**Kick-off: programmable mini quadcopter for teaching**

We make teaching electronics and sell through specialist dealers to schools and hobby clubs. They want a small quadcopter that pupils fly over Wi-Fi from a phone or from their own script. Plan on 5,000 a year. It is a cheap product, and cost weighs heavily in every choice.

**Size and mass**
- It must fit a storage tray: 160 mm square over the turning rotors, and 55 mm high.
- Ready to fly, without payload: 80 g at most.

**Flight**
- Payload 25 g, for pupils' own experiments.
- 6 minutes per charge without payload.
- 3.7 V nominal, and no more than 28 W at full throttle at that voltage.
- It must hold its place over a classroom floor. Dealers sell that function as an add-on, so it must come off by hand.

**Use**
- Dry rooms with hard floors. It must survive a flat fall from half a metre; take that as 80 N on the body.
- A blocked rotor must stop without damage.
- Battery and propellers are changed without soldering, and the battery with the add-on in place.
- At least 20 expansion contacts at 2.54 mm pitch, for jumper leads.

**Must fit**
- The one-cell packs that dealers already stock: 800 mAh, 30C, 44 x 24 x 8 mm, 18 g, with a two-pole XHP-2 plug at 2.5 mm pitch.
- Charging from any USB-C lead at 5 V.

**Our limits**
- Our trade is assembling circuit boards. We have no metal shop.
- Tooling money covers two small plastic moulds, for parts up to 80 mm long.
- There is no budget for approving a radio of our own.

# The design

## What the craft must lift and survive

The mass budget is 47 g for the craft with its guards, 18 g for the battery and 8 g for the position-hold add-on: 73 g. With 25 g of payload it is 98 g, or 24.5 g a rotor.

The fall puts 80 N on the body, so 20 N comes up through each of four landing points. If these stand under the motors, the arms bend but the motors aren't torn off.

## One board or a frame with a board in it

| Question | Taken | Alternative | Why it loses |
|---|---|---|---|
| Frame | The circuit board, cut as an X | Moulded frame | Motors stand 119 mm apart on the diagonal; our moulds stop at 80 mm |
| | | Cut plate with a small board on it | Still needs the board, plus fasteners and motor leads run to the middle |
| Drive | Brushed coreless motor, direct | Brushless motor | Six switches a motor, 24 in all, where brushed ones need eight here |
| Propeller | 55 mm | 76 mm, which fills the 160 mm square | Needs too much torque, see below |
| Battery | Under the body | On top | Radio and USB socket leave 17.7 mm of the 45 mm deck; the cell is 44 mm long |
| Floor sensors | Own board below the cell | Under the frame | The cell covers the middle |
| Legs | Cut from board laminate | Moulded | Would need a third mould |

The motors stand at ±42 mm. The rotors sweep 84 + 55 = 139 mm, with 29 mm between neighbouring tips. Their guards take 84 + 60.6 = 145 mm.

## Arms that carry current and a fall

The frame is 1.6 mm FR4, 100 x 100 mm, with 5.8 mm necks. Its copper takes the current to the motors, so there is no loom.

Each arm is weakest beside the slot for its leg, 13.2 mm inboard of the motor axis. About 4.8 mm of width remains there: 20 N x 13.2 mm / (4.8 x 1.6² / 6) = 129 MPa. FR4 takes over 340 MPa in bending along its weave. It takes less at 45 degrees, which is how the arms run on a squarely laid panel, so drop tests must confirm this.

## Legs that also seat the motors

Each leg is a flat fork of the same laminate, 28.6 mm high. It springs over the arm and is soldered at both prongs. The motor stands on the floor of the fork at 16.5 mm, which sets its height without a gauge. When a propeller is pressed on, the force runs through shaft, cap and leg to the bench.

A bought rubber grommet holds the motor in the arm's 9 mm ring. Its 6.7 mm bore squeezes the 7 mm can.

## Lift against torque

All four rotors are alike except for hand and colour. Diagonal rotors turn the same way, so speed differences steer the craft. There is no reducer.

The motor is rated at 1.0 mN m, with about 3 mN m at stall. I estimate 0.77 mN m each to hover at 64 g. Torque rises with lift:

- 73 g: 0.77 x 73/64 = 0.88 mN m, inside the rating.
- 98 g: 0.77 x 98/64 = 1.18 mN m, over it.
- 73 g on 76 mm propellers: 0.88 x 76/55 = 1.22 mN m, over it before any payload is added.

Estimated full-throttle lift is 99 g at 3.7 V, still to be tested with the guards on. That is 1.36 times the craft, but only 1.01 times the loaded craft.

A rotor's lift, 99 g / 4 or 0.24 N, pulls its motor upward. The motor's own bushes carry the shaft; the grommet's grip alone holds the can. A stalled motor twists the grommet with 3 mN m / 3.5 mm = 0.9 N at the can's surface.

## Propellers from two moulds

One mould makes each hand, in red and in black. Blade edges are 0.4 mm thick so that the mould fills, and the hub has 1 degree of draft above the blades. Three ribs in the 1.2 mm bore leave 0.8 mm between them, and the 1 mm shaft crushes them over about 4 mm. A gap of 2 mm above the can, 1.3 mm over its nose, lets a tool lever the propeller off.

## Guards that ride on the motors

Bare blades can cut a finger or hurt an eye, so each rotor has a guard. It is bought, because the propellers take both moulds. Its collar grips the motor's can, four spokes run below the blades, and a hoop 4 mm high stands 2 mm outside their tips. If a knock tilts the motor in its grommet, the hoop tilts with it. The tool for the propeller passes under the hoop.

I allow 1 g for each guard; this and the collar's grip are to be checked on samples.

## The stack under the body

Four six-way sockets and the pin strips' spacers set the boards 8.5 + 2.5 = 11 mm apart. Rubber pad, cell and strap take 1 + 8 + 1 = 10 mm. With the strap slack, the cell slides out forward and the sensor board stays on.

The flow sensor's lens ends 8.8 mm above the floor. The same 24 contacts serve pupils' jumper leads when the board is off.

## Power and its limits

Each motor has two 6.3 A transistors in parallel. The controller reads a shunt and holds the four motors to 7 A together. That makes 7 x 3.7 = 25.9 W, plus 0.5 A x 3.7 V = 1.9 W for the logic. If the current stays a quarter over what the throttle asks for 0.2 s, a rotor is blocked and all four stop. A slow 7 A fuse guards against a short, but one stalled motor's 4 A alone won't blow it.

The radio is a bought Wi-Fi module, which spares us the approval of our own radio design. Its antenna overhangs the rear edge by 5.5 mm.

## Pieces

| Piece | Material | Process |
|---|---|---|
| Frame board, 1 | FR4, four layers | Etched, routed, reflowed |
| Leg, 4 | FR4, tinned lands | Etched, routed |
| Sensor board, 1 | FR4 | Etched, routed, reflowed |
| Propeller, 2 of each hand | PP | Injection moulded |
| Grommet, 4 | NBR | Bought |
| Guard, 4 | PP | Bought |
| Motor 720, 2 of each hand | Steel, copper, magnet | Bought |
| Radio, sockets, switch, buttons | Various | Bought, soldered |
| Battery, pad, strap | Pouch, EPDM, fabric | Bought |

Routing asks for 0.5 mm inside corners. Small holes open these corners where the legs seat, so that square edges go home.

## Leads

Two 0.6 mm leads leave each motor's cap, loop beside the leg and end on pads under the arm. The slack keeps pull off the solder. The battery lead loops round the front edge, below the way of a USB plug.

## Assembly and service

1. Solder the deck parts and the socket strips.
2. Spring the legs on, square them in a jig and solder them.
3. Button in the grommets once the legs' solder is cold.
4. Push the motors down, leads first, and solder the leads.
5. Press the guards onto the motors, then the propellers onto their shafts.
6. Stick on the pad and thread the strap.
7. Plug in the sensor board, slide in the battery and connect it last.

Propellers, battery and sensor board come off by hand or with a lever. A new motor needs an iron.

## Check against the brief

| Target | Verdict |
|---|---|
| 160 mm square, 55 mm high | Met as modelled: 145 mm over the guards, 45.9 mm high; to be checked with larger propellers |
| 80 g | 73 g on the budget as modelled; to be checked with all the changes below |
| 25 g payload | Missed for useful flight: 1% spare lift on estimate, and torque over the motor's rating |
| 6 minutes | To be tested; 0.8 Ah / 7.5 A = 6.4 min even at full throttle, if all the charge is usable |
| 3.7 V, 28 W | To be tested with firmware; its 7 A limit gives 27.8 W at 3.7 V |
| Holds its place; add-on comes off by hand | To be tested in flight; unplugs by hand |
| Half-metre fall, 80 N | 129 MPa in the arm; to be tested |
| Blocked rotor | To be tested with firmware |
| Battery and propeller change | Met, no soldering; the cell has 1 mm to spare between the boards, 0.2 mm when swollen |
| 20 contacts | Met with the sensor board off: 24, or 23 once it is keyed; with it on, they are taken |
| Stocked packs, USB-C | USB-C charging not shown: a 0.6 A charger is planned, but C-to-C leads give 5 V only with a 5.1 kilohm pull-down on each CC pin, which the circuit must include. Stocked packs missed: they fit as modelled, but their plug is overloaded and must change, and then they don't |
| Low cost | Not costed; parts, moulds and assembly must be priced at 5,000 a year before release |

Weak spots, all still open:

- **Battery plug.** It is rated at 3 A, below the hover current, and sees up to 7.5 A in a climb. The fuse doesn't protect it. It comes with the dealers' packs, but can overheat and start a fire. Pack and craft must get a plug and socket rated above 7.5 A; the packs as stocked then no longer fit, so the buyer must settle this with the dealers. This change and the stronger motors with their larger propellers aren't yet in the model that follows, and both hold up its release.
- **Payload.** About 6 g leaves room to steer: 99/79 = 1.25. It has no mount of its own. The full 25 g on a craft of 80 g takes 1.25 x 105 = 131 g of lift. At the same power and efficiency that needs propellers of 55 x (131/99)^1.5 = 84 mm, but 76 mm already fills the square. So the motors must be stronger and more efficient, with larger propellers, up to the 76 - 5.6 = 70 mm that guards of this kind leave; whether 28 W is then enough must be tested. All the changes in this list together may add 80 - 73 = 7 g.
- **Sensor board.** Only pin friction holds it, so a hard fall can knock it off. It also isn't keyed, and can be plugged in turned round. It needs a clip that opens by hand, and one contact blocked with its pin left out, which leaves 23.
- **Open hoops and thin legs.** The guards stop a touch from the side, but from above or below the blades can still cut a finger or hurt an eye. The instructions tell pupils to wear safety glasses, and to unplug the battery before they reach in. The buyer must say whether that is enough for schools; if not, the guards need grilles above and below, and lift must be tested with them. A leg is only 1.6 mm thick against a sideways knock; that load must be agreed with the buyer, and the leg braced if it can't take it.

design.py (build123d, millimetres) builds the pieces and their assembly, and ends with product, the parts list, where each made piece names the folder of its shop programs. Its other words: bodies: what moves as one, the first standing still; joins: how the copies of a body hold; joints: a tree, each at 0 in the pose drawn; holds_by: the pair that keeps a setting, or hand, or load; stops: copies that meet at the end of a range; cables: drawn only; order: each copy with the way it comes from, and how far; show: about six seconds of the product at work; in_place: wound, tied or threaded where it sits; yearly: how many are made in a year; spec: the ratings, loads, sizes and flows of such a product; drives: what moves each axis; tools: tool points with their payload; balances: it walks, flies, swims or balances. Part 1 of 2:

FILE: design.py
"""A Wi-Fi quadcopter whose circuit board is its frame. The USB socket is at the front (-y)."""

import math

from build123d import *


ON_FLOOR = (Align.CENTER, Align.CENTER, Align.MIN)

# Laminate of frame, legs and sensor board
BOARD_T = 1.6
SLOT_W = BOARD_T + 0.3  # takes the thickest laminate in the narrowest routed slot
ROUTER_R = 0.5
RELIEF_D = 0.8  # plated half holes square the corners of each leg joint, and tie its lands on both faces together
RELIEF_IN = ROUTER_R * (1 - math.sqrt(0.5))  # they are centred on the routed corner

# Frame; along an arm, u runs outward from the centre and v across
FRAME_Z = 24.5
DECK_Z = FRAME_Z + BOARD_T
MOTOR_XY = 42
ARM_L = MOTOR_XY * math.sqrt(2)
BODY_HALF, WAIST_HALF = 22.5, 6
FLANK_R = 72
NECK_HALF, NECK_FROM_MOTOR = 2.9, 7
RING_D, RING_BORE, RING_GAP, RING_BLEND = 12.8, 9, 4, 1
TAB_REACH, TAB_CHAMFER = 9.3, 0.9
SEAT_REACH = 7.7  # the leg's slot and notch begin this far from the motor's axis
LEG_SLOT_L = 6
SEAT_RELIEFS = [(ARM_L + end * (SEAT_REACH + RELIEF_IN), side * (SLOT_W / 2 - RELIEF_IN)) for end in (-1, 1) for side in (-1, 1)]
STRAP_X, STRAP_W, STRAP_L = 20.1, 2.2, 10

# Expansion headers: four rows of six, 2.54 mm pitch, 0.64 mm square posts
PITCH, WAYS = 2.54, 6
HEADER_X, HEADER_Y = 21.1, 13.55
HEADER_HOLE, POST = 1.0, 0.64
SOCKET_H, SPACER_H = 8.5, 2.5
POST_MATES, POST_TAIL = 6, 3
CONTACT_TAIL = BOARD_T + 0.2  # the sockets' tails are clipped after soldering
CONTACT_W, CONTACT_L = 1.3, 7
CONTACT_BORE = POST - 0.04  # a contact's springs close on the post

# Leg: half widths and heights above the floor
FOOT_HALF, FOOT_R = 4.2, 2.2
LEG_HALF, KNEE_Z, KNEE_R = 7.8, 12.3, 8
HOOK_HALF, HOOK_Z, LEG_H, HOOK_R = 10, 21.6, 28.6, 0.8
BARB_HALF, BARB_Z, THROAT_HALF = 7, FRAME_Z + SLOT_W, 8
LEAD_IN_W, LEAD_IN_H, LEAD_IN_R = 1.6, 2, 5  # opens 0.9 a side wider than the arm's seats, which spread each prong by 0.7
THROAT_RELIEFS = [(side * (THROAT_HALF - RELIEF_IN), z) for side in (-1, 1) for z in (FRAME_Z + RELIEF_IN, BARB_Z - RELIEF_IN)]
JAW_HALF, JAW_Z = 6.5, 22.8
FORK_HALF, MOTOR_Z = 4.7, 16.5
SLIT_W = 1.2
WINDOW_Z, WINDOW_H, WINDOW_FOOT, WINDOW_HEAD, WINDOW_R = 4.2, 7.6, 4.6, 8.6, (1.2, 2)
FILLET_L, FILLET_W, FILLET_END_W, FILLET_R = TAB_REACH - BARB_HALF, 1.8, 0.5, 5

# Grommet: the stock size for 7 mm motors in a 9 mm hole
DOME_D, DOME_H, DOME_TOP_D = 12.2, 2.6, 7.8
LIP_D, LIP_T, LIP_R = 11.6, 1.2, 0.8
GROMMET_BORE, GROMMET_LEAD_IN = 6.7, 0.3  # squeezes the 7 mm can
GROOVE_D = RING_BORE + 0.1

# Coreless motor, size 720; heights from the underside of its cap
CAN_D, CAN_L, CAN_WALL, CAN_R = 7, 20, 0.3, 0.5
NOSE_D, NOSE_H = 2.6, 0.7
CRIMP_W, CRIMP_H = 0.8, 0.7
CAP_PITS, CAP_PIT_D, CAP_PIT_R = 4, 0.6, 2.5
SHAFT_D, SHAFT_OUT = 1, 6.5
CAP_H, CAP_FLOOR, CAP_BORE = 3.6, 1, 5.2
SLEEVE_D, SLEEVE_BORE, SLEEVE_Z = 2, 1.6, 5.1
BUSH_L, BUSH_PLAY = 1.6, 0.04
MAGNET_D, MAGNET_Z, MAGNET_L = 5, 5.6, 13.6
COIL_D, COIL_BORE, COIL_Z, COIL_L, DISC_T = 6.1, 5.3, 4, 14.6, 1
COMMUTATOR_D, COMMUTATOR_L = 1.8, 2.2
BRUSH_L, BRUSH_T, BRUSH_H = 2.6, 0.1, 0.8
LEAD_D, LEAD_V, LEAD_BIGHT, LEAD_BULGE = 0.6, 1.9, 3.8, 2.8
MOTOR_PAD_U, MOTOR_PAD_V = 43.8, 1.1

# Propeller, 55 mm; heights from the underside of its hub
PROP_Z = MOTOR_Z + CAN_L + 2
HUB_D, HUB_H, STEM_D = 4.2, 7.4, 3.8
BAND_Z = (2.1, 5)  # the blades grow from this part of the hub
HUB_BORE, HUB_MOUTH, HUB_LEAD_IN = 1.2, 1.5, 0.6
RIBS, RIB_D, RIB_BORE = 3, 0.5, SHAFT_D - 0.2  # the shaft crushes these ribs, and the hub's wall stays elastic
HUB_DEPTH = MOTOR_Z + CAN_L + SHAFT_OUT - PROP_Z
DRAFT = 1
EDGE_T = 0.4  # blunter than a knife edge so that the mould fills
CROWN = 0.4  # the blade is thickest and most arched at this share of its chord
MARK_AT, MARK_R, MARK_H = 12, 1, 0.1
# radius, leading edge (y, z), trailing edge (y, z), thickness at the crown, hollow of the underside there
BLADE = [
    (1, (1.4, 4.5), (-1.4, 2.6), 1.2, 0.05),
    (4, (1.9, 4.6), (-2.1, 2.5), 1.1, 0.1),
    (8, (2.6, 4.6), (-3.0, 2.5), 1.0, 0.2),
    (12, (3.0, 4.6), (-3.6, 2.5), 0.95, 0.3),
    (15, (3.1, 4.55), (-3.8, 2.6), 0.9, 0.3),
    (18, (3.05, 4.5), (-3.7, 2.7), 0.9, 0.3),
    (21, (2.7, 4.4), (-3.3, 2.9), 0.85, 0.25),
    (24, (2.0, 4.3), (-2.5, 3.25), 0.8, 0.15),
    (26, (1.25, 4.2), (-1.6, 3.55), 0.7, 0.05),
    (27, (0.65, 4.1), (-0.95, 3.75), 0.6, 0.02),
    (27.5, (0.15, 4.0), (-0.45, 3.9), 0.45, 0.01),
]

# Guard: a hoop round the blades, on spokes below them; heights from the underside of the motor's cap
COLLAR_D, COLLAR_BORE, COLLAR_Z, COLLAR_L = 9.2, CAN_D - 0.1, 15, 4  # the collar grips the can
SPOKES, SPOKE_T, GUSSET_R = 4, 1.6, 25
HOOP_D, HOOP_WALL, HOOP_Z, HOOP_H = 60.6, 0.8, 23.5, 4

# Rotors, left and right as seen from the front: corner (x, y), heading of the arm, heading of the blades
ROTORS = {
    "front left": ((-1, -1), 225, -32),
    "front right": ((1, -1), 315, 23),
    "rear right": ((1, 1), 45, -37),
    "rear left": ((-1, 1), 135, 49),
}
SPINS = {"front left": 1, "front right": -1, "rear right": 1, "rear left": -1}  # 1 is anticlockwise seen from above

# ESP32-S3-WROOM-1 module
RADIO_AT = (0, 15.25)
RADIO_W, RADIO_L, RADIO_T, RADIO_H = 18, 25.5, 0.8, 3.1
RADIO_PITCH, RADIO_SIDE_PADS, RADIO_END_PADS, RADIO_PAD_Y, CASTLE_D = 1.27, 14, 12, -3, 0.55
SHIELD_W, SHIELD_L, SHIELD_Y, SHEET_T = 15.8, 17.6, -2.85, 0.2
SHIELD_VENT_AT, SHIELD_VENT_D = (5.7, -9.6), 0.5

# USB Type-C receptacle: mouth 8.34 x 2.56, tongue 6.69 x 0.7
USB_W, USB_H, USB_L, USB_WALL = 8.94, 3.16, 7.3, 0.3
USB_AT = (0, -BODY_HALF + USB_L / 2)
TONGUE_W, TONGUE_T, TONGUE_L, USB_BACK = 6.69, 0.7, 4.5, 1.1
USB_LANCE_PITCH = 4
USB_LEG_X, USB_LEG_W, USB_LEG_DEPTH = 4.32, 0.6, 1
USB_LEGS = [(3.13, 1.7), (-1.05, 1.2)]  # y and length of each slot
USB_PEG_X, USB_PEG_Y, USB_PEG_HOLE = 2.89, 2.6, 0.65

# Battery socket and plug: JST XH pattern, two poles at 2.5 mm, side entry; takes the XHP-2 plug of stock one-cell packs
INLET_AT = (12.6, -18.2)
INLET_W, INLET_L, INLET_H, INLET_PITCH = 7.5, 7, 5.8, 2.5
INLET_WALL, INLET_DEPTH, INLET_LEAD_IN = 0.8, 5, 0.3
KEYWAY_W, KEYWAY_L, RECESS_W, RECESS_L = 3.5, 3.4, 4, 0.8
INLET_PIN_Y, INLET_PIN_Z, INLET_PIN_HOLE, INLET_PIN_MATES = 5.7, 3.45, 1, 3.8
INLET_TAIL = BOARD_T  # cropped flush before soldering, and covered by the battery's pad
INLET_PLAY = 0.1
PLUG_W, PLUG_H, PLUG_L = INLET_W - 2 * (INLET_WALL + INLET_PLAY), INLET_H - 2 * (INLET_WALL + INLET_PLAY), 7.5
FLANGE_W, FLANGE_T, KEY_W, CRIMP_DEPTH = 7.3, 0.8, 0.6, 2

# Buzzer socket: Molex PicoBlade, two poles at 1.25 mm, top entry
BUZZER_AT = (-12.9, 9.9)
BUZZER_W, BUZZER_L, BUZZER_H, BUZZER_WALL, BUZZER_PITCH = 3.7, 4.25, 4.7, 0.5, 1.25
EAR_X, EAR_W, EAR_SPAN, EAR_H = -0.75, 1.8, 7.65, 1.2

# Slide switch
SWITCH_AT = (-11.7, -18.2)
SWITCH_L, SWITCH_W, SWITCH_H, SWITCH_PITCH, SWITCH_SPAN = 9, 3.5, 3.5, 2.5, 7.4
KNOB_W, KNOB_H, SWITCH_TRAVEL = 1.5, 2, 1.6

# Reset and boot buttons
BUTTON_X, BUTTON_Y = 13.8, 19.6
BUTTON_W, BUTTON_L, BUTTON_H = 2.9, 3.9, 1.5
PLUNGER_W, PLUNGER_L, PLUNGER_H = 1.7, 2.4, 0.5

# Battery: one lithium-polymer pouch under the body, taped at its front end
CELL_W, CELL_L, CELL_T, CELL_R = 24, 44, 8, 2
SEAM_W, SEAM_H, SEAM_T = 0.6, 5.5, 0.25  # the pouch's side seals, folded down
TAPE_L, TAPE_T = 8, 0.1
PAD_W, PAD_T, PAD_R = 30, 1, 2  # rubber between cell and board: it grips, and covers the socket's pins and the vias
CELL_Z = FRAME_Z - PAD_T - CELL_T
BATTERY_LEAD_D, BATTERY_LOOP = 1.6, 13

# Battery strap: a sling under the cell, whose ends pass up through the frame's slots and hook back on it
# Pad, cell and strap take 10 of the 11 between the boards, and 10.8 with a swollen cell. Slackened, it lets the cell slide out forward.
BAND_W, BAND_T, BAND_R, BAND_ANGLE, BAND_LAP = 8, 1, 0.6, 42, 9

# Sensor board, which plugs in below the battery; its parts look down, so it is drawn upside down
SENSOR_W, SENSOR_L, SENSOR_R = 46, 44, 1.5
SENSOR_TOP_Z = FRAME_Z - SOCKET_H - SPACER_H
RAIL_X, BRIDGE_HALF, BRIDGE_FLAT, BRIDGE_END = 15.7, 10.1, 6, 13.7
FLOW_W, FLOW_H, LENS_D, LENS_H, PUPIL_D = 6, 2.3, 3.6, 0.8, 0.8

HEADER_ROWS = [(sx * HEADER_X, sy * HEADER_Y) for (sx, sy), _, _ in ROTORS.values()]
HEADER_PINS = [(x, y + (k - (WAYS - 1) / 2) * PITCH) for x, y in HEADER_ROWS for k in range(WAYS)]


def near(vertices, *points):
    """The corner nearest to each point."""
    return [vertices.sort_by_distance((*point, 0))[0] for point in points]


def arm_outline():
    """A quarter of the frame along +x: body, flanks, split motor ring, and the seats of the leg."""
    diagonal = math.sqrt(0.5)
    waist = (BODY_HALF * diagonal, BODY_HALF * diagonal)
    shoulder = ((BODY_HALF + WAIST_HALF) * diagonal, (BODY_HALF - WAIST_HALF) * diagonal)
    neck = (ARM_L - NECK_FROM_MOTOR, NECK_HALF)
    tip = ARM_L + TAB_REACH
    ring_meets = math.sqrt((RING_D / 2) ** 2 - NECK_HALF**2)
    with BuildSketch() as arm:
        with BuildLine():
            Polyline((0, 0), waist, shoulder)
            RadiusArc(shoulder, neck, -FLANK_R)
            Polyline(neck, (tip - TAB_CHAMFER, NECK_HALF), (tip, NECK_HALF - TAB_CHAMFER), (tip, 0))
            mirror(about=Plane.XZ)
        make_face()
        with Locations((ARM_L, 0)):
            Circle(RING_D / 2)
        fillet(near(arm.vertices(), *[(ARM_L + a * ring_meets, b * NECK_HALF) for a in (-1, 1) for b in (-1, 1)]), RING_BLEND)
        with Locations((ARM_L, 0)):
            Circle(RING_BORE / 2, mode=Mode.SUBTRACT)
            Rectangle(RING_GAP, RING_D, align=(Align.CENTER, Align.MIN), mode=Mode.SUBTRACT)
            with GridLocations(2 * SEAT_REACH + LEG_SLOT_L, 0, 2, 1):
                RectangleRounded(LEG_SLOT_L, SLOT_W, ROUTER_R, mode=Mode.SUBTRACT)
    return arm.sketch


def frame_outline():
    """The routed contour."""
    arm = arm_outline()
    with BuildSketch() as outline:
        add(arm, rotation=45)
        mirror(about=Plane.YZ)
        mirror(about=Plane.XZ)
        with GridLocations(2 * STRAP_X, 0, 2, 1):
            RectangleRounded(STRAP_W, STRAP_L, ROUTER_R, mode=Mode.SUBTRACT)
    return outline.sketch


def make_frame_board():
    outline = frame_outline()
    with BuildPart() as frame:
        extrude(outline, BOARD_T, dir=(0, 0, 1))
        with BuildSketch():
            with Locations(*HEADER_PINS):
                Circle(HEADER_HOLE / 2)
            with PolarLocations(0, 4, 45), Locations(*SEAT_RELIEFS):
                Circle(RELIEF_D / 2)
            with Locations((INLET_AT[0], INLET_AT[1] + INLET_PIN_Y)), GridLocations(INLET_PITCH, 0, 2, 1):
                Circle(INLET_PIN_HOLE / 2)
            for y, length in USB_LEGS:
                with Locations((USB_AT[0], USB_AT[1] + y)), GridLocations(2 * USB_LEG_X, 0, 2, 1):
                    SlotOverall(length, USB_LEG_W, rotation=90)
            with Locations((USB_AT[0], USB_AT[1] + USB_PEG_Y)), GridLocations(2 * USB_PEG_X, 0, 2, 1):
                Circle(USB_PEG_HOLE / 2)
        extrude(amount=BOARD_T, mode=Mode.SUBTRACT)
    return frame.part


def leg_outline():
    """The routed contour: a flat fork, foot on y = 0. The slit lets its prongs spring over the arm; the motor stands in it."""
    foot, knee, hook = (FOOT_HALF, 0), (LEG_HALF, KNEE_Z), (HOOK_HALF, LEG_H)
    mouth, barb = (BARB_HALF + LEAD_IN_W, LEG_H), (BARB_HALF, LEG_H - LEAD_IN_H)
    sill, lintel = (WINDOW_FOOT / 2, WINDOW_Z), (WINDOW_HEAD / 2, WINDOW_Z + WINDOW_H)
    inside = [(LEG_HALF, HOOK_Z), (THROAT_HALF, BARB_Z), (THROAT_HALF, FRAME_Z), (JAW_HALF, JAW_Z), (FORK_HALF, MOTOR_Z)]
    with BuildSketch() as outline:
        with BuildLine():
            Polyline((0, 0), foot, knee, inside[0], (HOOK_HALF, HOOK_Z), hook, mouth)
            RadiusArc(mouth, barb, -LEAD_IN_R)
            Polyline(
                barb, (BARB_HALF, BARB_Z), inside[1], inside[2], (JAW_HALF, FRAME_Z), inside[3], (FORK_HALF, JAW_Z), inside[4],
                (SLIT_W / 2, MOTOR_Z), (SLIT_W / 2, lintel[1]), lintel, sill, (0, WINDOW_Z), (0, 0),
            )
        make_face()
        for corners, radius in (([foot], FOOT_R), ([knee], KNEE_R), ([hook], HOOK_R), (inside, ROUTER_R), ([sill], WINDOW_R[0]), ([lintel], WINDOW_R[1])):
            fillet(near(outline.vertices(), *corners), radius)
        mirror(about=Plane.YZ)
    return outline.sketch


def make_leg():
    outline = leg_outline()
    with BuildPart() as leg:
        extrude(outline, BOARD_T, dir=(0, 0, 1))
        with Locations(*[(x, y, BOARD_T) for x, y in THROAT_RELIEFS]):
            Hole(RELIEF_D / 2)
    return leg.part


def make_solder_fillet():
    """Fills the corner between a prong (y = 0) and the arm (z = 0), whose lands both run to their edges there."""
    with BuildPart() as bead:
        for x, width in ((-FILLET_L / 2, FILLET_END_W), (0, FILLET_W), (FILLET_L / 2, FILLET_END_W)):
            with BuildSketch(Plane.YZ.offset(x)):
                with BuildLine():
                    Polyline((width, 0), (0, 0), (0, width))
                    RadiusArc((0, width), (width, 0), FILLET_R)
                make_face()
        loft()
    return bead.part


def make_grommet():
    """z = 0 is the underside of the arm."""
    bore, top = GROMMET_BORE / 2, BOARD_T + DOME_H
    with BuildPart() as grommet:
        with BuildSketch(Plane.XZ) as section:
            with BuildLine():
                Polyline(
                    (DOME_TOP_D / 2, top), (bore + GROMMET_LEAD_IN, top), (bore, top - GROMMET_LEAD_IN), (bore, -LIP_T),
                    (LIP_D / 2, -LIP_T), (LIP_D / 2, 0), (GROOVE_D / 2, 0), (GROOVE_D / 2, BOARD_T), (DOME_D / 2, BOARD_T),
                )
                TangentArc((DOME_TOP_D / 2, top), (DOME_D / 2, BOARD_T), tangent=(1, 0))
            make_face()
            fillet(near(section.vertices(), (LIP_D / 2, -LIP_T)), LIP_R)
        revolve(axis=Axis.Z)
    return grommet.part


def crown(lead, trail, rise):
    """The point (y, z) that stands so far over a blade's chord at its crown."""
    return lead[0] + CROWN * (trail[0] - lead[0]), lead[1] + CROWN * (trail[1] - lead[1]) + rise


def make_propeller_ccw():
    """Turns anticlockwise seen from above: thin, arched blades, their high edge leading."""
    lean = math.tan(math.radians(DRAFT))
    dome_z = HUB_H - HUB_D / 2
    dome_foot = (HUB_D / 2 - lean * (dome_z - BAND_Z[1]), dome_z)
    with BuildPart() as blade:
        for radius, lead, trail, thick, hollow in BLADE:
            nose, chin, tail, heel = [(y, z + side * EDGE_T / 2) for y, z in (lead, trail) for side in (1, -1)]
            with BuildSketch(Plane.YZ.offset(radius)):
                with BuildLine():
                    Line(nose, chin)
                    Spline(chin, crown(chin, heel, hollow), heel)
                    Line(heel, tail)
                    Spline(tail, crown(chin, heel, hollow + thick), nose)
                make_face()
        loft()
    with BuildPart() as mark:
        with BuildSketch(), Locations((MARK_AT, 0)):
            Polygon((0, MARK_R), (-MARK_R, -MARK_R), (0, -MARK_R / 3), (MARK_R, -MARK_R), align=None)
        extrude(amount=HUB_H)
        with Locations((0, 0, MARK_H)):
            add(blade.part, mode=Mode.INTERSECT)
    with BuildPart() as propeller:
        with BuildSketch(Plane.XZ):
            with BuildLine():
                Polyline(
                    (0, HUB_H), (0, HUB_DEPTH), (HUB_BORE / 2, HUB_DEPTH), (HUB_BORE / 2, 0),
                    (STEM_D / 2, 0), (HUB_D / 2, BAND_Z[0]), (HUB_D / 2, BAND_Z[1]), dome_foot,
                )
                TangentArc((0, HUB_H), dome_foot, tangent=(1, 0))
            make_face()
        revolve(axis=Axis.Z)
        with PolarLocations((RIB_BORE + RIB_D) / 2, RIBS):
            Cylinder(RIB_D / 2, HUB_DEPTH, align=ON_FLOOR)
        Cone(HUB_MOUTH / 2, RIB_BORE / 2 - 0.05, HUB_LEAD_IN, align=ON_FLOOR, mode=Mode.SUBTRACT)
        with PolarLocations(0, 2):
            add(blade.part)
            add(mark.part)
    return propeller.part


def make_propeller_cw():
    with BuildPart() as propeller:
        add(make_propeller_ccw())
        mirror(about=Plane.XZ, mode=Mode.REPLACE)
    return propeller.part


def tube(outer, bore, bottom, length):
    with BuildPart() as part:
        with BuildSketch(Plane.XY.offset(bottom)):
            Circle(outer / 2)
            Circle(bore / 2, mode=Mode.SUBTRACT)
        extrude(amount=length)
    return part.part


def make_motor_can():
    with BuildPart() as can:
        Cylinder(CAN_D / 2, CAN_L, align=ON_FLOOR)
        fillet(can.edges().sort_by(Axis.Z)[-1], CAN_R)
        Cylinder(NOSE_D / 2, CAN_L + NOSE_H, align=ON_FLOOR)
        Cylinder(CAN_D / 2 - CAN_WALL, CAN_L - CAN_WALL, align=ON_FLOOR, mode=Mode.SUBTRACT)
        Cylinder(SLEEVE_D / 2, CAN_L + NOSE_H, align=ON_FLOOR, mode=Mode.SUBTRACT)
        Box(CRIMP_W, 2 * CAN_D, CRIMP_H, align=ON_FLOOR, mode=Mode.SUBTRACT)
    return can.part


def make_motor_cap():
    """Closes the can, bears the shaft's end and holds the two brushes on their posts."""
    with BuildPart() as cap:
        Cylinder(CAN_D / 2 - CAN_WALL, CAP_H, align=ON_FLOOR)
        with Locations((0, 0, CAP_FLOOR)):
            Cylinder(CAP_BORE / 2, CAP_H, align=ON_FLOOR, mode=Mode.SUBTRACT)
            with PolarLocations(0, 2), Locations((BRUSH_L / 2, COMMUTATOR_D / 2 + BRUSH_T, 0)):
                Box(BRUSH_H, BRUSH_H, CAP_H - CAP_FLOOR, align=(Align.CENTER, Align.MIN, Align.MIN))
        with GridLocations(0, 2 * LEAD_V, 1, 2):
            Cylinder(LEAD_D / 2 + 0.05, CAP_FLOOR, align=ON_FLOOR, mode=Mode.SUBTRACT)
        with PolarLocations(CAP_PIT_R, CAP_PITS, 45):
            Cylinder(CAP_PIT_D / 2, CAP_FLOOR / 2, align=ON_FLOOR, mode=Mode.SUBTRACT)
    return cap.part


def make_motor_brush():
    with BuildPart() as brush:
        with Locations((BRUSH_H / 2, COMMUTATOR_D / 2, COIL_Z - COMMUTATOR_L / 2)):
            Box(BRUSH_L, BRUSH_T, BRUSH_H, align=(Align.CENTER, Align.MIN, Align.CENTER))
    return brush.part


def make_motor_sleeve():
    return tube(SLEEVE_D, SLEEVE_BORE, SLEEVE_Z, CAN_L + NOSE_H - SLEEVE_Z)


def make_motor_bush():
    return tube(SLEEVE_BORE, SHAFT_D + BUSH_PLAY, 0, BUSH_L)


def make_motor_magnet():
    return tube(MAGNET_D, SLEEVE_D, MAGNET_Z, MAGNET_L)


def make_motor_armature():  # cup winding, disc and commutator
    with BuildPart() as armature:
        with Locations((0, 0, COIL_Z)):
            Cylinder(COIL_D / 2, COIL_L, align=ON_FLOOR)
        with Locations((0, 0, COIL_Z + DISC_T)):
            Cylinder(COIL_BORE / 2, COIL_L, align=ON_FLOOR, mode=Mode.SUBTRACT)
        with Locations((0, 0, COIL_Z - COMMUTATOR_L)):
            Cylinder(COMMUTATOR_D / 2, COMMUTATOR_L, align=ON_FLOOR)
        Cylinder(SHAFT_D / 2, CAN_L, align=ON_FLOOR, mode=Mode.SUBTRACT)
    return armature.part


def make_motor_shaft():
    with BuildPart() as shaft:
        with Locations((0, 0, CAP_FLOOR)):
            Cylinder(SHAFT_D / 2, CAN_L + SHAFT_OUT - CAP_FLOOR, align=ON_FLOOR)
        chamfer(shaft.edges().filter_by(GeomType.CIRCLE), 0.1)
    return shaft.part


def make_guard():
    """Spokes and posts are cut from upright fins, which leaves a gusset under the hoop at each."""
    inner, top = HOOP_D / 2 - HOOP_WALL, HOOP_Z + HOOP_H
    with BuildPart() as guard:
        with Locations((0, 0, COLLAR_Z)):
            with PolarLocations(0, SPOKES, 45):
                Box(HOOP_D, SPOKE_T, top - COLLAR_Z, align=(Align.MIN, Align.CENTER, Align.MIN))
        Cylinder(HOOP_D / 2, 2 * top, align=ON_FLOOR, mode=Mode.INTERSECT)
        with Locations((0, 0, COLLAR_Z + SPOKE_T)):
            Cone(GUSSET_R, inner, HOOP_Z - COLLAR_Z - SPOKE_T, align=ON_FLOOR, mode=Mode.SUBTRACT)
        with Locations((0, 0, HOOP_Z)):
            Cylinder(HOOP_D / 2, HOOP_H, align=ON_FLOOR)
            Cylinder(inner, 2 * HOOP_H, align=ON_FLOOR, mode=Mode.SUBTRACT)
        with Locations((0, 0, COLLAR_Z)):
            Cylinder(COLLAR_D / 2, COLLAR_L, align=ON_FLOOR)
        Cylinder(COLLAR_BORE / 2, top, align=ON_FLOOR, mode=Mode.SUBTRACT)
    return guard.part


def make_radio_module():
    with BuildPart() as module:
        with BuildSketch():
            Rectangle(RADIO_W, RADIO_L)
            with Locations((0, RADIO_PAD_Y)), GridLocations(RADIO_W, RADIO_PITCH, 2, RADIO_SIDE_PADS):
                Circle(CASTLE_D / 2, mode=Mode.SUBTRACT)
            with Locations((0, -RADIO_L / 2)), GridLocations(RADIO_PITCH, 0, RADIO_END_PADS, 1):
                Circle(CASTLE_D / 2, mode=Mode.SUBTRACT)
        extrude(amount=RADIO_T)
    return module.part


def make_radio_shield():
    with BuildPart() as shield:
        with Locations((0, SHIELD_Y, RADIO_T)):
            Box(SHIELD_W, SHIELD_L, RADIO_H - RADIO_T, align=ON_FLOOR)
        fillet(shield.edges().group_by(Axis.Z)[-1] + shield.edges().filter_by(Axis.Z), 2 * SHEET_T)
        with Locations((0, SHIELD_Y, RADIO_T)):
            Box(SHIELD_W - 2 * SHEET_T, SHIELD_L - 2 * SHEET_T, RADIO_H - RADIO_T - SHEET_T, align=ON_FLOOR, mode=Mode.SUBTRACT)
        with Locations((*SHIELD_VENT_AT, RADIO_H)):
            Hole(SHIELD_VENT_D / 2, 2 * SHEET_T)
    return shield.part


def make_usb_shell():
    with BuildPart() as shell:
        with BuildSketch(Plane.XZ), Locations((0, USB_H / 2)):
            SlotOverall(USB_W, USB_H)
        extrude(amount=USB_L / 2, both=True)
        for y, length in USB_LEGS:
            with Locations((0, y, -USB_LEG_DEPTH)), GridLocations(2 * USB_LEG_X, 0, 2, 1):
                Box(USB_WALL - 0.1, length - 0.4, USB_LEG_DEPTH + USB_H / 2, align=ON_FLOOR)
        with BuildSketch(Plane.XZ), Locations((0, USB_H / 2)):
            SlotOverall(USB_W - 2 * USB_WALL, USB_H - 2 * USB_WALL)
        extrude(amount=USB_L / 2, both=True, mode=Mode.SUBTRACT)
        # the shell is lanced behind, to hold the insert
        with Locations((0, USB_L / 2, USB_H)):
            Box(TONGUE_W - 1.5, USB_BACK, 2 * USB_WALL, mode=Mode.SUBTRACT)
            with Locations((0, -USB_BACK, 0)), GridLocations(USB_LANCE_PITCH, 0, 2, 1):
                Box(1.2, 0.4, 2 * USB_WALL, mode=Mode.SUBTRACT)
    return shell.part


def make_usb_insert():
    with BuildPart() as insert:
        with BuildSketch(Plane.XZ.offset(-USB_L / 2)), Locations((0, USB_H / 2)):
            SlotOverall(USB_W - 2 * USB_WALL, USB_H - 2 * USB_WALL)
        extrude(amount=USB_BACK)
        with BuildSketch(Plane.XZ.offset(USB_BACK - USB_L / 2)), Locations((0, USB_H / 2)):
            Rectangle(TONGUE_W, TONGUE_T)
        extrude(amount=TONGUE_L)
    return insert.part


def make_battery_socket():
    """The keyway in its roof takes the plug's two keys, so that the plug goes in one way only."""
    mouth, from_front = -INLET_L / 2, (Align.CENTER, Align.MIN, Align.CENTER)
    with BuildPart() as socket:
        Box(INLET_W, INLET_L, INLET_H, align=ON_FLOOR)
        with Locations((0, mouth, INLET_H / 2)):
            Box(INLET_W - 2 * INLET_WALL, INLET_DEPTH, INLET_H - 2 * INLET_WALL, align=from_front, mode=Mode.SUBTRACT)
        chamfer(socket.faces().sort_by(Axis.Y)[0].inner_wires().edges(), INLET_LEAD_IN)
        with Locations((0, mouth, INLET_H)):
            Box(KEYWAY_W, KEYWAY_L, INLET_H, align=from_front, mode=Mode.SUBTRACT)
        with Locations((0, -mouth, 0)):
            Box(RECESS_W, 2 * RECESS_L, INLET_H, align=ON_FLOOR, mode=Mode.SUBTRACT)
        with Locations((0, 0, INLET_PIN_Z)), GridLocations(INLET_PITCH, 0, 2, 1):
            Box(POST, INLET_L, POST, mode=Mode.SUBTRACT)
    return socket.part


def make_battery_socket_pin():
    tip_y = INLET_DEPTH - INLET_L / 2 - INLET_PIN_MATES
    with BuildPart() as pin:
        with BuildSketch(Plane.YZ):
            with BuildLine():
                FilletPolyline((tip_y, INLET_PIN_Z), (INLET_PIN_Y, INLET_PIN_Z), (INLET_PIN_Y, -INLET_TAIL), radius=POST)
            trace(line_width=POST)
        extrude(amount=POST / 2, both=True)
        chamfer(pin.edges().group_by(Axis.Y)[0], 0.15)
    return pin.part


def make_battery_plug():
    """y = 0 is its nose, which stops on the socket's back wall, and z = 0 the socket's underside."""
    to_rear, key_l = (Align.CENTER, Align.MAX, Align.CENTER), PLUG_L - INLET_DEPTH + KEYWAY_L - INLET_PLAY
    with BuildPart() as plug:
        with Locations((0, 0, INLET_H / 2)):
            Box(PLUG_W, PLUG_L, PLUG_H, align=to_rear)
        chamfer(plug.edges().group_by(Axis.Y)[-1], INLET_LEAD_IN)
        with Locations((0, -PLUG_L, (INLET_H - PLUG_H) / 2)):
            Box(FLANGE_W, FLANGE_T, PLUG_H + INLET_WALL, align=(Align.CENTER, Align.MIN, Align.MIN))
            with GridLocations(KEYWAY_W - KEY_W - 2 * INLET_PLAY, 0, 2, 1):
                Box(KEY_W, key_l, PLUG_H + INLET_WALL, align=(Align.CENTER, Align.MIN, Align.MIN))
        with Locations((0, 0, INLET_PIN_Z)), GridLocations(INLET_PITCH, 0, 2, 1):
            Box(CONTACT_BORE, INLET_DEPTH, CONTACT_BORE, align=to_rear, mode=Mode.SUBTRACT)
            with Locations((0, CRIMP_DEPTH - PLUG_L, 0)):
                Box(BATTERY_LEAD_D + INLET_PLAY, CRIMP_DEPTH, BATTERY_LEAD_D + INLET_PLAY, align=to_rear, mode=Mode.SUBTRACT)
    return plug.part


def make_buzzer_socket():
    with BuildPart() as socket:
        Box(BUZZER_W, BUZZER_L, BUZZER_H, align=ON_FLOOR)
        with Locations((EAR_X, 0, 0)):
            Box(EAR_W, EAR_SPAN, EAR_H, align=ON_FLOOR)
        with Locations((0, 0, EAR_H)):
            Box(BUZZER_W - 2 * BUZZER_WALL, BUZZER_L - 2 * BUZZER_WALL, BUZZER_H, align=ON_FLOOR, mode=Mode.SUBTRACT)
        with Locations((EAR_X, 0, 0)), GridLocations(0, BUZZER_PITCH, 1, 2):
            Box(0.6, 0.3, BUZZER_H - 1, align=ON_FLOOR)
    return socket.part


def make_switch_case():
    with BuildPart() as case:
        Box(SWITCH_L, SWITCH_W, SWITCH_H, align=ON_FLOOR)
        with BuildSketch(Plane.XY.offset(SWITCH_H)), GridLocations(SWITCH_L, SWITCH_W, 2, 2):
            Rectangle(1.6, 1.4)
        extrude(amount=-2 * SHEET_T, mode=Mode.SUBTRACT)
        with GridLocations(SWITCH_PITCH, 0, 3, 1):
            Box(0.6, SWITCH_SPAN, 2 * SHEET_T, align=ON_FLOOR)
        with Locations((0, 0, SWITCH_H / 2)):
            Box(KNOB_W + SWITCH_TRAVEL, KNOB_W + 0.1, SWITCH_H, align=ON_FLOOR, mode=Mode.SUBTRACT)
            Box(KNOB_W + 2 * SWITCH_TRAVEL + 0.4, KNOB_W + 0.1, SWITCH_H / 2 - 2 * SHEET_T, align=ON_FLOOR, mode=Mode.SUBTRACT)
    return case.part


def make_switch_knob():
    with BuildPart() as knob:
        with Locations((0, 0, SWITCH_H / 2)):
            Box(KNOB_W + SWITCH_TRAVEL, KNOB_W, SWITCH_H / 2 - 2 * SHEET_T - 0.05, align=ON_FLOOR)
            Box(KNOB_W, KNOB_W, SWITCH_H / 2 + KNOB_H, align=ON_FLOOR)
    return knob.part


def make_button_case():
    with BuildPart() as case:
        with BuildSketch():
            RectangleRounded(BUTTON_W, BUTTON_L, 0.4)
        extrude(amount=BUTTON_H)
        Box(PLUNGER_W, BUTTON_L + 0.9, SHEET_T, align=ON_FLOOR)
        with BuildSketch(Plane.XY.offset(BUTTON_H)):
            SlotOverall(PLUNGER_L, PLUNGER_W, rotation=90)
        extrude(amount=-PLUNGER_H, mode=Mode.SUBTRACT)
    return case.part


def make_button_plunger():
    with BuildPart() as plunger:
        with BuildSketch(Plane.XY.offset(BUTTON_H)):
            SlotOverall(PLUNGER_L, PLUNGER_W, rotation=90)
        extrude(amount=PLUNGER_H, both=True)
        fillet(plunger.edges().group_by(Axis.Z)[-1], 0.2)
    return plunger.part


def make_socket_strip():
    """Hangs under z = 0."""
    hanging = (Align.CENTER, Align.CENTER, Align.MAX)
    with BuildPart() as strip:
        Box(PITCH, WAYS * PITCH, SOCKET_H, align=hanging)
        with GridLocations(0, PITCH, 1, WAYS):
            Box(CONTACT_W, CONTACT_W, CONTACT_L, align=hanging, mode=Mode.SUBTRACT)
            Box(HEADER_HOLE, HEADER_HOLE, SOCKET_H, align=hanging, mode=Mode.SUBTRACT)
    return strip.part


def make_socket_contact():
    with BuildPart() as contact:
        with Locations((0, 0, -CONTACT_L)):
            Box(CONTACT_W, CONTACT_W, CONTACT_L, align=ON_FLOOR)
            Box(CONTACT_BORE, CONTACT_BORE, CONTACT_L - 1, align=ON_FLOOR, mode=Mode.SUBTRACT)
        Box(POST, POST, CONTACT_TAIL, align=ON_FLOOR)
    return contact.part


def make_pin_strip():
    with BuildPart() as strip:
        with BuildSketch():
            Rectangle(PITCH, WAYS * PITCH)
            with GridLocations(PITCH, PITCH, 2, WAYS + 1):
                Rectangle(0.6, 0.6, rotation=45, mode=Mode.SUBTRACT)
            with GridLocations(0, PITCH, 1, WAYS):
                Rectangle(POST, POST, mode=Mode.SUBTRACT)
        extrude(amount=SPACER_H)
    return strip.part


def make_header_pin():
    with BuildPart() as pin:
        with Locations((0, 0, -POST_TAIL)):
            Box(POST, POST, POST_TAIL + SPACER_H + POST_MATES, align=ON_FLOOR)
        chamfer(pin.edges().group_by(Axis.Z)[-1], 0.15)
    return pin.part


def make_battery():
    with BuildPart() as cell:
        with BuildSketch(Plane.XZ), Locations((0, CELL_T / 2)):
            RectangleRounded(CELL_W - 2 * SEAM_W, CELL_T, CELL_R)
        extrude(amount=CELL_L / 2, both=True)
        fillet(cell.edges().group_by(Axis.Y)[0] + cell.edges().group_by(Axis.Y)[-1], CELL_R / 2)
        with BuildSketch(Plane.XZ) as seams:
            with Locations((0, CELL_T - CELL_R / 2)):
                Rectangle(CELL_W, SEAM_H, align=(Align.CENTER, Align.MAX))
                fillet(seams.vertices().group_by(Axis.Y)[-1], 2 * SEAM_T)
                with Locations((0, -SEAM_T)):
                    Rectangle(CELL_W - 2 * SEAM_T, SEAM_H, align=(Align.CENTER, Align.MAX), mode=Mode.SUBTRACT)
        extrude(amount=CELL_L / 2 - SEAM_T, both=True)
    return cell.part


def make_battery_tape():
    """Wraps the tabs and the protection circuit at the cell's front end."""
    with BuildPart() as tape:
        with BuildSketch(Plane.YZ), Locations((-CELL_L / 2, CELL_T / 2)):
            with Locations((-TAPE_T, 0)):
                RectangleRounded(2 * TAPE_L, CELL_T + 2 * TAPE_T, CELL_R / 2 + TAPE_T, align=(Align.MIN, Align.CENTER))
            RectangleRounded(CELL_L, CELL_T, CELL_R / 2, align=(Align.MIN, Align.CENTER), mode=Mode.SUBTRACT)
            Rectangle(2 * TAPE_L, 2 * CELL_T, mode=Mode.INTERSECT)
        extrude(amount=CELL_W / 2 - SEAM_W - CELL_R, both=True)
    return tape.part


def make_battery_pad():
    with BuildPart() as pad:
        with BuildSketch():
            RectangleRounded(PAD_W, PAD_W, PAD_R)
        extrude(amount=PAD_T)
    return pad.part


def make_battery_strap():
    """Drawn tight; z = 0 is the underside of the cell."""
    half, slope = BAND_T / 2, math.radians(BAND_ANGLE)
    along, across = Vector(math.cos(slope), math.sin(slope)), Vector(math.sin(slope), -math.cos(slope))
    inner, outer = STRAP_X + STRAP_W / 2 - half, BODY_HALF + half
    top, under = DECK_Z - CELL_Z + half, FRAME_Z - CELL_Z - half
    corner = Vector(CELL_W / 2 - SEAM_W - CELL_R + (CELL_R + half) * math.tan(slope / 2), -half)
    slot = corner + along * ((inner - corner.X) / along.X)
    tip = corner + along * CELL_R + across * (0.9 * BAND_T)  # the hooks sink into the loops
    lap = tip + along * BAND_LAP
    sling = [(0, -half), corner, (corner + slot) / 2]
    end = [sling[-1], slot, (inner, top), (outer, top), Vector(outer, under)]
    with BuildPart() as strap:
        with BuildSketch(Plane.XZ):
            for points, radius in ((sling, CELL_R + half), ([*end, (end[-1] + lap) / 2], BAND_R), ([(end[-1] + lap) / 2, lap, tip], BAND_R)):
                with BuildLine():
                    FilletPolyline(*points, radius=radius)
                    offset(amount=half, side=Side.BOTH, kind=Kind.ARC)
                make_face()
            mirror(about=Plane.YZ)
        extrude(amount=BAND_W / 2, both=True)
    return strap.part


def make_sensor_board():
    with BuildPart() as board:
        with BuildSketch() as outline:
            Rectangle(SENSOR_W, SENSOR_L)
            with PolarLocations(0, 2):
                Polygon(
                    (-BRIDGE_FLAT, BRIDGE_HALF), (BRIDGE_FLAT, BRIDGE_HALF), (RAIL_X, BRIDGE_END), (RAIL_X, SENSOR_L),
                    (-RAIL_X, SENSOR_L), (-RAIL_X, BRIDGE_END), align=None, mode=Mode.SUBTRACT,
                )
            fillet(outline.vertices(), SENSOR_R)
            with GridLocations(2 * STRAP_X, 0, 2, 1):
                RectangleRounded(STRAP_W, STRAP_L, ROUTER_R, mode=Mode.SUBTRACT)
        extrude(amount=BOARD_T)
        with Locations(*[(x, y, BOARD_T) for x, y in HEADER_PINS]):
            Hole(HEADER_HOLE / 2)
    return board.part


def make_flow_sensor():
    with BuildPart() as sensor:
        with BuildSketch():
            RectangleRounded(FLOW_W, FLOW_W, 0.4)
        extrude(amount=FLOW_H)
        Cylinder(LENS_D / 2, FLOW_H + LENS_H, align=ON_FLOOR)
        with Locations((0, 0, FLOW_H + LENS_H)):
            CounterSinkHole(PUPIL_D / 2, LENS_D / 3, LENS_H, 120)
    return sensor.part

# Where the copies stand. At each motor, +x points outward along the arm.
ARMS = [Pos(sx * MOTOR_XY, sy * MOTOR_XY) * Rot(0, 0, heading) for (sx, sy), heading, _ in ROTORS.values()]
CW_MOTORS, CCW_MOTORS = [[arm * Pos(0, 0, MOTOR_Z) for arm, spin in zip(ARMS, SPINS.values()) if spin == way] for way in (-1, 1)]
BUSHES = [Pos(0, 0, z) for z in (SLEEVE_Z, CAN_L + NOSE_H - BUSH_L)]
GUARDS = [arm * Pos(0, 0, MOTOR_Z) * Rot(0, 0, 45) for arm in ARMS]  # spokes along and across the arm leave the way to the plugs clear
HUBS = [Pos(sx * MOTOR_XY, sy * MOTOR_XY, PROP_Z) * Rot(0, 0, blades) for (sx, sy), _, blades in ROTORS.values()]
FILLETS = [
    arm * Pos(end * (BARB_HALF + FILLET_L / 2), 0, FRAME_Z + BOARD_T / 2) * Rot(under, 0, side) * Pos(0, BOARD_T / 2, BOARD_T / 2)
    for arm in ARMS for end in (-1, 1) for under in (0, 180) for side in (0, 180)
]
DECK = Pos(0, 0, DECK_Z)
SENSOR = Pos(0, 0, SENSOR_TOP_Z) * Rot(0, 180, 0)
PLUG_AT = (INLET_AT[0], INLET_AT[1] - INLET_L / 2 + INLET_DEPTH, DECK_Z)
KNOB_AT = (SWITCH_AT[0] + SWITCH_TRAVEL / 2, SWITCH_AT[1], DECK_Z)

if __name__ == "__main__":
    leg, solder_fillet, grommet, guard = make_leg(), make_solder_fillet(), make_grommet(), make_guard()
    propeller_ccw, propeller_cw = make_propeller_ccw(), make_propeller_cw()
    can, cap, brush, sleeve, bush = make_motor_can(), make_motor_cap(), make_motor_brush(), make_motor_sleeve(), make_motor_bush()
    magnet, armature, shaft = make_motor_magnet(), make_motor_armature(), make_motor_shaft()
    button_case, button_plunger, socket_pin = make_button_case(), make_button_plunger(), make_battery_socket_pin()
    socket_strip, socket_contact, pin_strip, header_pin = make_socket_strip(), make_socket_contact(), make_pin_strip(), make_header_pin()
    assembly = Compound(children=[
        Pos(0, 0, FRAME_Z) * make_frame_board(),  # Frame board-1
        *[arm * Pos(0, BOARD_T / 2, 0) * Rot(90, 0, 0) * leg for arm in ARMS],  # Leg
        *[place * solder_fillet for place in FILLETS],  # Solder fillet
        *[arm * Pos(0, 0, FRAME_Z) * grommet for arm in ARMS],  # Grommet
        *[motor * can for motor in CW_MOTORS],  # Motor can
        *[motor * cap for motor in CW_MOTORS],  # Pale motor cap
        *[motor * Rot(0, 0, turn) * brush for motor in CW_MOTORS for turn in (0, 180)],  # Motor brush
        *[motor * sleeve for motor in CW_MOTORS],  # Motor sleeve
        *[motor * place * bush for motor in CW_MOTORS for place in BUSHES],  # Motor bush
        *[motor * magnet for motor in CW_MOTORS],  # Motor magnet
        *[motor * armature for motor in CW_MOTORS],  # Motor armature
        *[motor * shaft for motor in CW_MOTORS],  # Motor shaft
        *[motor * can for motor in CCW_MOTORS],  # Motor can CCW
        *[motor * cap for motor in CCW_MOTORS],  # Green motor cap
        *[motor * Rot(0, 0, turn) * brush for motor in CCW_MOTORS for turn in (0, 180)],  # Motor brush CCW
        *[motor * sleeve for motor in CCW_MOTORS],  # Motor sleeve CCW
        *[motor * place * bush for motor in CCW_MOTORS for place in BUSHES],  # Motor bush CCW
        *[motor * magnet for motor in CCW_MOTORS],  # Motor magnet CCW
        *[motor * armature for motor in CCW_MOTORS],  # Motor armature CCW
        *[motor * shaft for motor in CCW_MOTORS],  # Motor shaft CCW
        *[place * guard for place in GUARDS],  # Guard
        HUBS[0] * propeller_ccw,  # Red propeller CCW-1
        HUBS[1] * propeller_cw,  # Red propeller CW-1
        HUBS[2] * propeller_ccw,  # Black propeller CCW-1
        HUBS[3] * propeller_cw,  # Black propeller CW-1
        DECK * Pos(RADIO_AT) * make_radio_module(),  # Radio module-1
        DECK * Pos(RADIO_AT) * make_radio_shield(),  # Radio shield-1
        DECK * Pos(USB_AT) * make_usb_shell(),  # USB socket-1
        DECK * Pos(USB_AT) * make_usb_insert(),  # USB insert-1
        DECK * Pos(INLET_AT) * make_battery_socket(),  # Battery socket-1
        *[DECK * Pos(INLET_AT) * place * socket_pin for place in GridLocations(INLET_PITCH, 0, 2, 1)],  # Battery socket pin
        DECK * Pos(BUZZER_AT) * make_buzzer_socket(),  # Buzzer socket-1
        DECK * Pos(SWITCH_AT) * make_switch_case(),  # Power switch-1
        Pos(KNOB_AT) * make_switch_knob(),  # Switch knob-1
        *[DECK * Pos(side * BUTTON_X, BUTTON_Y) * button_case for side in (-1, 1)],  # Button
        *[DECK * Pos(side * BUTTON_X, BUTTON_Y) * button_plunger for side in (-1, 1)],  # Button plunger
        *[Pos(x, y, FRAME_Z) * socket_strip for x, y in HEADER_ROWS],  # Socket strip
        *[Pos(x, y, FRAME_Z) * socket_contact for x, y in HEADER_PINS],  # Socket contact
        Pos(0, 0, FRAME_Z - PAD_T) * make_battery_pad(),  # Battery pad-1
        Pos(0, 0, CELL_Z) * make_battery_strap(),  # Battery strap-1
        Pos(0, 0, CELL_Z) * make_battery(),  # Battery-1
        Pos(0, 0, CELL_Z) * make_battery_tape(),  # Battery tape-1
        Pos(PLUG_AT) * make_battery_plug(),  # Battery plug-1
        SENSOR * make_sensor_board(),  # Sensor board-1
        SENSOR * Pos(0, 0, BOARD_T) * make_flow_sensor(),  # Flow sensor-1
        *[Pos(x, y, SENSOR_TOP_Z) * pin_strip for x, y in HEADER_ROWS],  # Pin strip
        *[Pos(x, y, SENSOR_TOP_Z) * header_pin for x, y in HEADER_PINS],  # Header pin
    ])


def copies(name, count, first=1):
    return [f"{name}-{k}" for k in range(first, first + count)]


def motor_part(part, k):
    """That part of motor k, counted from 1 in the order of ROTORS."""
    return f"Motor {part}{HANDS[k - 1]['suffix']}-{(k + 1) // 2}"


def motor_parts(k):
    """The copies that make up motor k."""
    hand, number = HANDS[k - 1], (k + 1) // 2
    pairs = [copy for part in ("brush", "bush") for copy in copies(f"Motor {part}{hand['suffix']}", 2, 2 * number - 1)]
    return [*(motor_part(part, k) for part in ("can", "sleeve", "magnet", "armature", "shaft")), f"{hand['cap']}-{number}", *pairs]


def motor_lead(arm, side, colour):
    """From the brush cap, down and round the leg's side, to lie flat on its pad under the arm; the slack keeps pull off the solder."""
    pad_u = MOTOR_PAD_U - ARM_L
    way = [
        ((0, side * LEAD_V, MOTOR_Z + CAP_FLOOR), (0, 0, -1)),
        ((0, side * LEAD_V, MOTOR_Z), (0, 0, -1)),
        ((-LEAD_BIGHT, side * LEAD_BULGE, MOTOR_Z - LEAD_BIGHT), (-1, 0, 0)),
        ((-HOOK_HALF, side * LEAD_BULGE, MOTOR_Z + LEAD_BIGHT), (-0.4, 0, 1)),
        ((pad_u, side * MOTOR_PAD_V, FRAME_Z - LEAD_D / 2), (-1, 0, 0)),
    ]
    place = Plane(arm)
    return {"d": LEAD_D, "finish": f"{colour} plastic", "through": [
        ["frame", list(place.from_local_coords(at)), list(place.from_local_coords(heading) - place.origin)] for at, heading in way]}


def battery_lead(side, colour):
    """From the cell's taped end, under the way of a USB plug, and up into the plug; the two leads lie side by side."""
    start = (-CELL_W / 2 + 2 * CELL_R - side * BATTERY_LEAD_D / 2, -CELL_L / 2, CELL_Z + CELL_T / 2)
    end = (PLUG_AT[0] + side * INLET_PITCH / 2, PLUG_AT[1] - PLUG_L, DECK_Z + INLET_PIN_Z)
    bight = ((start[0] + end[0]) / 2, end[1] - BATTERY_LOOP - side * INLET_PITCH / 2, CELL_Z + 3 * CELL_T / 4)
    return {"d": BATTERY_LEAD_D, "finish": f"{colour} plastic", "through": [
        ["frame", start, [-0.3, -1, 0]], ["frame", bight, [1, 0, 0.4]], ["frame", end, [0, 1, 0]]]}


# The two hands of motor, seen from the shaft's end, with the first lead on plus; each arm's lead colours follow its propeller
MOTOR = "coreless brushed DC motor 720, 7 x 20, 1 mm shaft, 3.7 V 5.5 W"
CW = {"bought": f"{MOTOR}, CW, red and blue leads", "suffix": "", "cap": "Pale motor cap", "leads": ("red", "blue")}
CCW = {"bought": f"{MOTOR}, CCW, white and black leads", "suffix": " CCW", "cap": "Green motor cap", "leads": ("white", "black")}
HANDS = [CCW if spin > 0 else CW for spin in SPINS.values()]
MOTOR_PARTS = {
    "can": {"material": "steel", "finish": "nickel", "grams": 1.1},
    "brush": {"material": "phosphor bronze", "finish": "brass", "grams": 0.002},
    "sleeve": {"material": "copper", "finish": "copper", "grams": 0.15},
    "bush": {"material": "sintered bronze", "finish": "bronze", "grams": 0.01},
    "magnet": {"material": "NdFeB", "finish": "nickel", "grams": 1.7},
    "armature": {"material": "copper", "finish": "copper", "grams": 0.6},
    "shaft": {"material": "stainless steel 420", "finish": "stainless steel", "grams": 0.15},
}
RADIO = "Wi-Fi module ESP32-S3-WROOM-1, 3.3 V"
USB = "USB-C receptacle TYPE-C-31-M-12"
INLET = "JST XH type header, 2 poles, 2.5 mm, side entry, natural, 3 A"
SWITCH = "slide switch MSS22D18 with detent, 12 V 0.1 A"
BUTTON = "tactile switch 3 x 4 x 2, 12 V 50 mA"
SOCKETS = "socket strip 1 x 6, 2.54 mm"
PINS = "pin header 1 x 6, 2.54 mm"
CELL = "LiPo battery 1S 3.7 V 800 mAh 30C with protection circuit"  # the circuit lies under the tape
PROPELLERS = ["Red propeller CCW-1", "Red propeller CW-1", "Black propeller CCW-1", "Black propeller CW-1"]
TOP_PARTS = [
    ["Radio module-1", "Radio shield-1"], ["USB socket-1", "USB insert-1"], ["Power switch-1", "Switch knob-1"],
    ["Button-1", "Button plunger-1"], ["Button-2", "Button plunger-2"], ["Buzzer socket-1"],
    ["Battery socket-1", *copies("Battery socket pin", 2)],
]
UP, DOWN, FRONT = [0, 0, 1], [0, 0, -1], [0, -1, 0]

product = {
    "name": "ESP32-S3 quadcopter",
    "yearly": 5000,
    "pieces": {
        "Frame board": {"folder": "frame_board", "material": "FR4", "finish": "black mask"},
        "Leg": {"folder": "leg", "material": "FR4", "finish": "black mask"},
        "Sensor board": {"folder": "sensor_board", "material": "FR4", "finish": "black mask"},
        "Red propeller CCW": {"folder": "propeller_ccw", "material": "PP", "finish": "#ff4019 plastic"},
        "Red propeller CW": {"folder": "propeller_cw", "material": "PP", "finish": "#ff4019 plastic"},
        "Black propeller CCW": {"folder": "propeller_ccw", "material": "PP", "finish": "black plastic"},
        "Black propeller CW": {"folder": "propeller_cw", "material": "PP", "finish": "black plastic"},
        "Solder fillet": {"bought": "solder wire SAC305", "material": "tin", "finish": "tin", "grams": 0.03},
        "Grommet": {"bought": "rubber grommet for 7 mm motors, 9 mm hole, 1.6 mm panel", "material": "rubber NBR", "finish": "black rubber", "grams": 0.35},
        **{f"Motor {part}{hand['suffix']}": {"bought": hand["bought"], **facts} for hand in (CW, CCW) for part, facts in MOTOR_PARTS.items()},
        "Pale motor cap": {"bought": CW["bought"], "material": "PA6", "finish": "#dcd8cc plastic", "grams": 0.08},
        "Green motor cap": {"bought": CCW["bought"], "material": "PA6", "finish": "#a6d41c plastic", "grams": 0.08},
        "Guard": {"bought": "propeller guard for 7 mm motors and 55 mm propellers", "material": "PP", "finish": "black plastic", "grams": 1},
        "Radio module": {"bought": RADIO, "material": "FR4", "finish": "#26262a paint", "grams": 2.1},
        "Radio shield": {"bought": RADIO, "material": "nickel silver", "finish": "#b8ae98 metal", "grams": 0.9},
        "USB socket": {"bought": USB, "material": "stainless steel 304", "finish": "nickel", "grams": 0.4},
        "USB insert": {"bought": USB, "material": "PA6", "finish": "black plastic", "grams": 0.2},
        "Battery socket": {"bought": INLET, "material": "PA6", "finish": "white plastic", "grams": 0.25},
        "Battery socket pin": {"bought": INLET, "material": "brass C260", "finish": "tin", "grams": 0.05},
        "Buzzer socket": {"bought": "Molex PicoBlade header 53398-0271, 2 poles, top entry", "material": "PA6", "finish": "#f1e9cf plastic", "grams": 0.1},
        "Power switch": {"bought": SWITCH, "material": "steel", "finish": "nickel", "grams": 0.3},
        "Switch knob": {"bought": SWITCH, "material": "PA6", "finish": "black plastic", "grams": 0.02},
        "Button": {"bought": BUTTON, "material": "stainless steel 304", "finish": "nickel", "grams": 0.04},
        "Button plunger": {"bought": BUTTON, "material": "PA6", "finish": "black plastic", "grams": 0.01},
        "Socket strip": {"bought": SOCKETS, "material": "PBT-GF30", "finish": "black plastic", "grams": 0.35},
        "Socket contact": {"bought": SOCKETS, "material": "phosphor bronze", "finish": "tin", "grams": 0.03},
        "Pin strip": {"bought": PINS, "material": "PBT-GF30", "finish": "black plastic", "grams": 0.12},
        "Header pin": {"bought": PINS, "material": "brass C260", "finish": "tin", "grams": 0.04},
        "Flow sensor": {"bought": "optical flow sensor PMW3901MB with lens, 1.8 V", "material": "PC", "finish": "#303033 plastic", "grams": 0.2},
        "Battery pad": {"bought": "self-adhesive rubber battery pad 30 x 30 x 1", "material": "rubber EPDM", "finish": "black rubber", "grams": 1},
        "Battery strap": {"bought": "thin back-to-back hook-and-loop strap 8 x 90, 1 thick", "material": "fabric", "finish": "black fabric", "grams": 0.3},
        "Battery": {"bought": CELL, "material": "aluminium laminate", "finish": "aluminium", "grams": 18},
        "Battery tape": {"bought": CELL, "material": "PET", "finish": "#2f7f6c plastic", "grams": 0.1},
        "Battery plug": {"bought": "JST XHP-2 plug, natural, 3 A, as supplied on the battery's leads", "material": "PA6", "finish": "white plastic", "grams": 0.3},
    },
    "bodies": {
        "frame": ["Frame board-1"],
        **{f"{name} rotor": [motor_part("shaft", k), motor_part("armature", k), PROPELLERS[k - 1]] for k, name in enumerate(ROTORS, 1)},
        "knob": ["Switch knob-1"],
    },
    "joins": [
        *[[unit[0], "Frame board-1", "solder"] for unit in TOP_PARTS[:-1]],
        *[[pin, "Frame board-1", "solder"] for pin in copies("Battery socket pin", 2) + copies("Socket contact", 4 * WAYS)],
        *[[pin, "Sensor board-1", "solder"] for pin in ["Flow sensor-1", *copies("Header pin", 4 * WAYS)]],
        # the sockets' contacts are springs, which grip the pins and let go by hand
        *[[pin, contact, "press"] for pin, contact in zip(copies("Header pin", 4 * WAYS), copies("Socket contact", 4 * WAYS))],
        # each leg springs over its arm, and is then soldered at both prongs
        *[[leg, "Frame board-1", "snap"] for leg in copies("Leg", 4)],
        *[[bead, other, "solder"] for k, bead in enumerate(copies("Solder fillet", len(FILLETS))) for other in ("Frame board-1", f"Leg-{k // 8 + 1}")],
        *[[motor_part("can", k), f"Grommet-{k}", "press"] for k in range(1, 5)],
        *[[f"Guard-{k}", motor_part("can", k), "press"] for k in range(1, 5)],
        # a grommet is folded and buttoned into its ring, and holds there by its two lips
        *[[grommet, "Frame board-1", "press"] for grommet in copies("Grommet", 4)],
        *[[propeller, motor_part("shaft", k), "press"] for k, propeller in enumerate(PROPELLERS, 1)],
        ["Battery pad-1", "Frame board-1", "glue"],
        ["Battery strap-1", "Frame board-1", "tie"],
        ["Battery strap-1", "Battery-1", "tie"],
        ["Battery tape-1", "Battery-1", "glue"],
        *[["Battery plug-1", pin, "press"] for pin in copies("Battery socket pin", 2)],
    ],
    "joints": [
        *[{"name": name, "type": "hinge", "on": "frame", "moves": f"{name} rotor", "at": list(hub.position), "axis": UP} for name, hub in zip(ROTORS, HUBS)],
        {"name": "power", "type": "slide", "on": "frame", "moves": "knob", "at": KNOB_AT, "axis": [-1, 0, 0], "range": [0, SWITCH_TRAVEL], "holds_by": ["Switch knob-1", "Power switch-1"]},
    ],
    "stops": [{"joint": "power", "at": end, "between": ["Switch knob-1", "Power switch-1"]} for end in (0, SWITCH_TRAVEL)],
    # Direct drive; the motor's 13,000 rpm a volt and 0.9 ohm are estimates: 48,000 rpm free, 3 mN m and 4 A stalled.
    "drives": [{"joint": name, "by": [motor_part("can", k), motor_part("shaft", k)], "rated": 0.001, "peak": 0.003, "speed": 48000 * 6, "brake": False} for k, name in enumerate(ROTORS, 1)],
    "tools": [{"on": "Frame board-1", "at": [0, 0, FRAME_Z], "payload_kg": 0.025}],
    "balances": True,
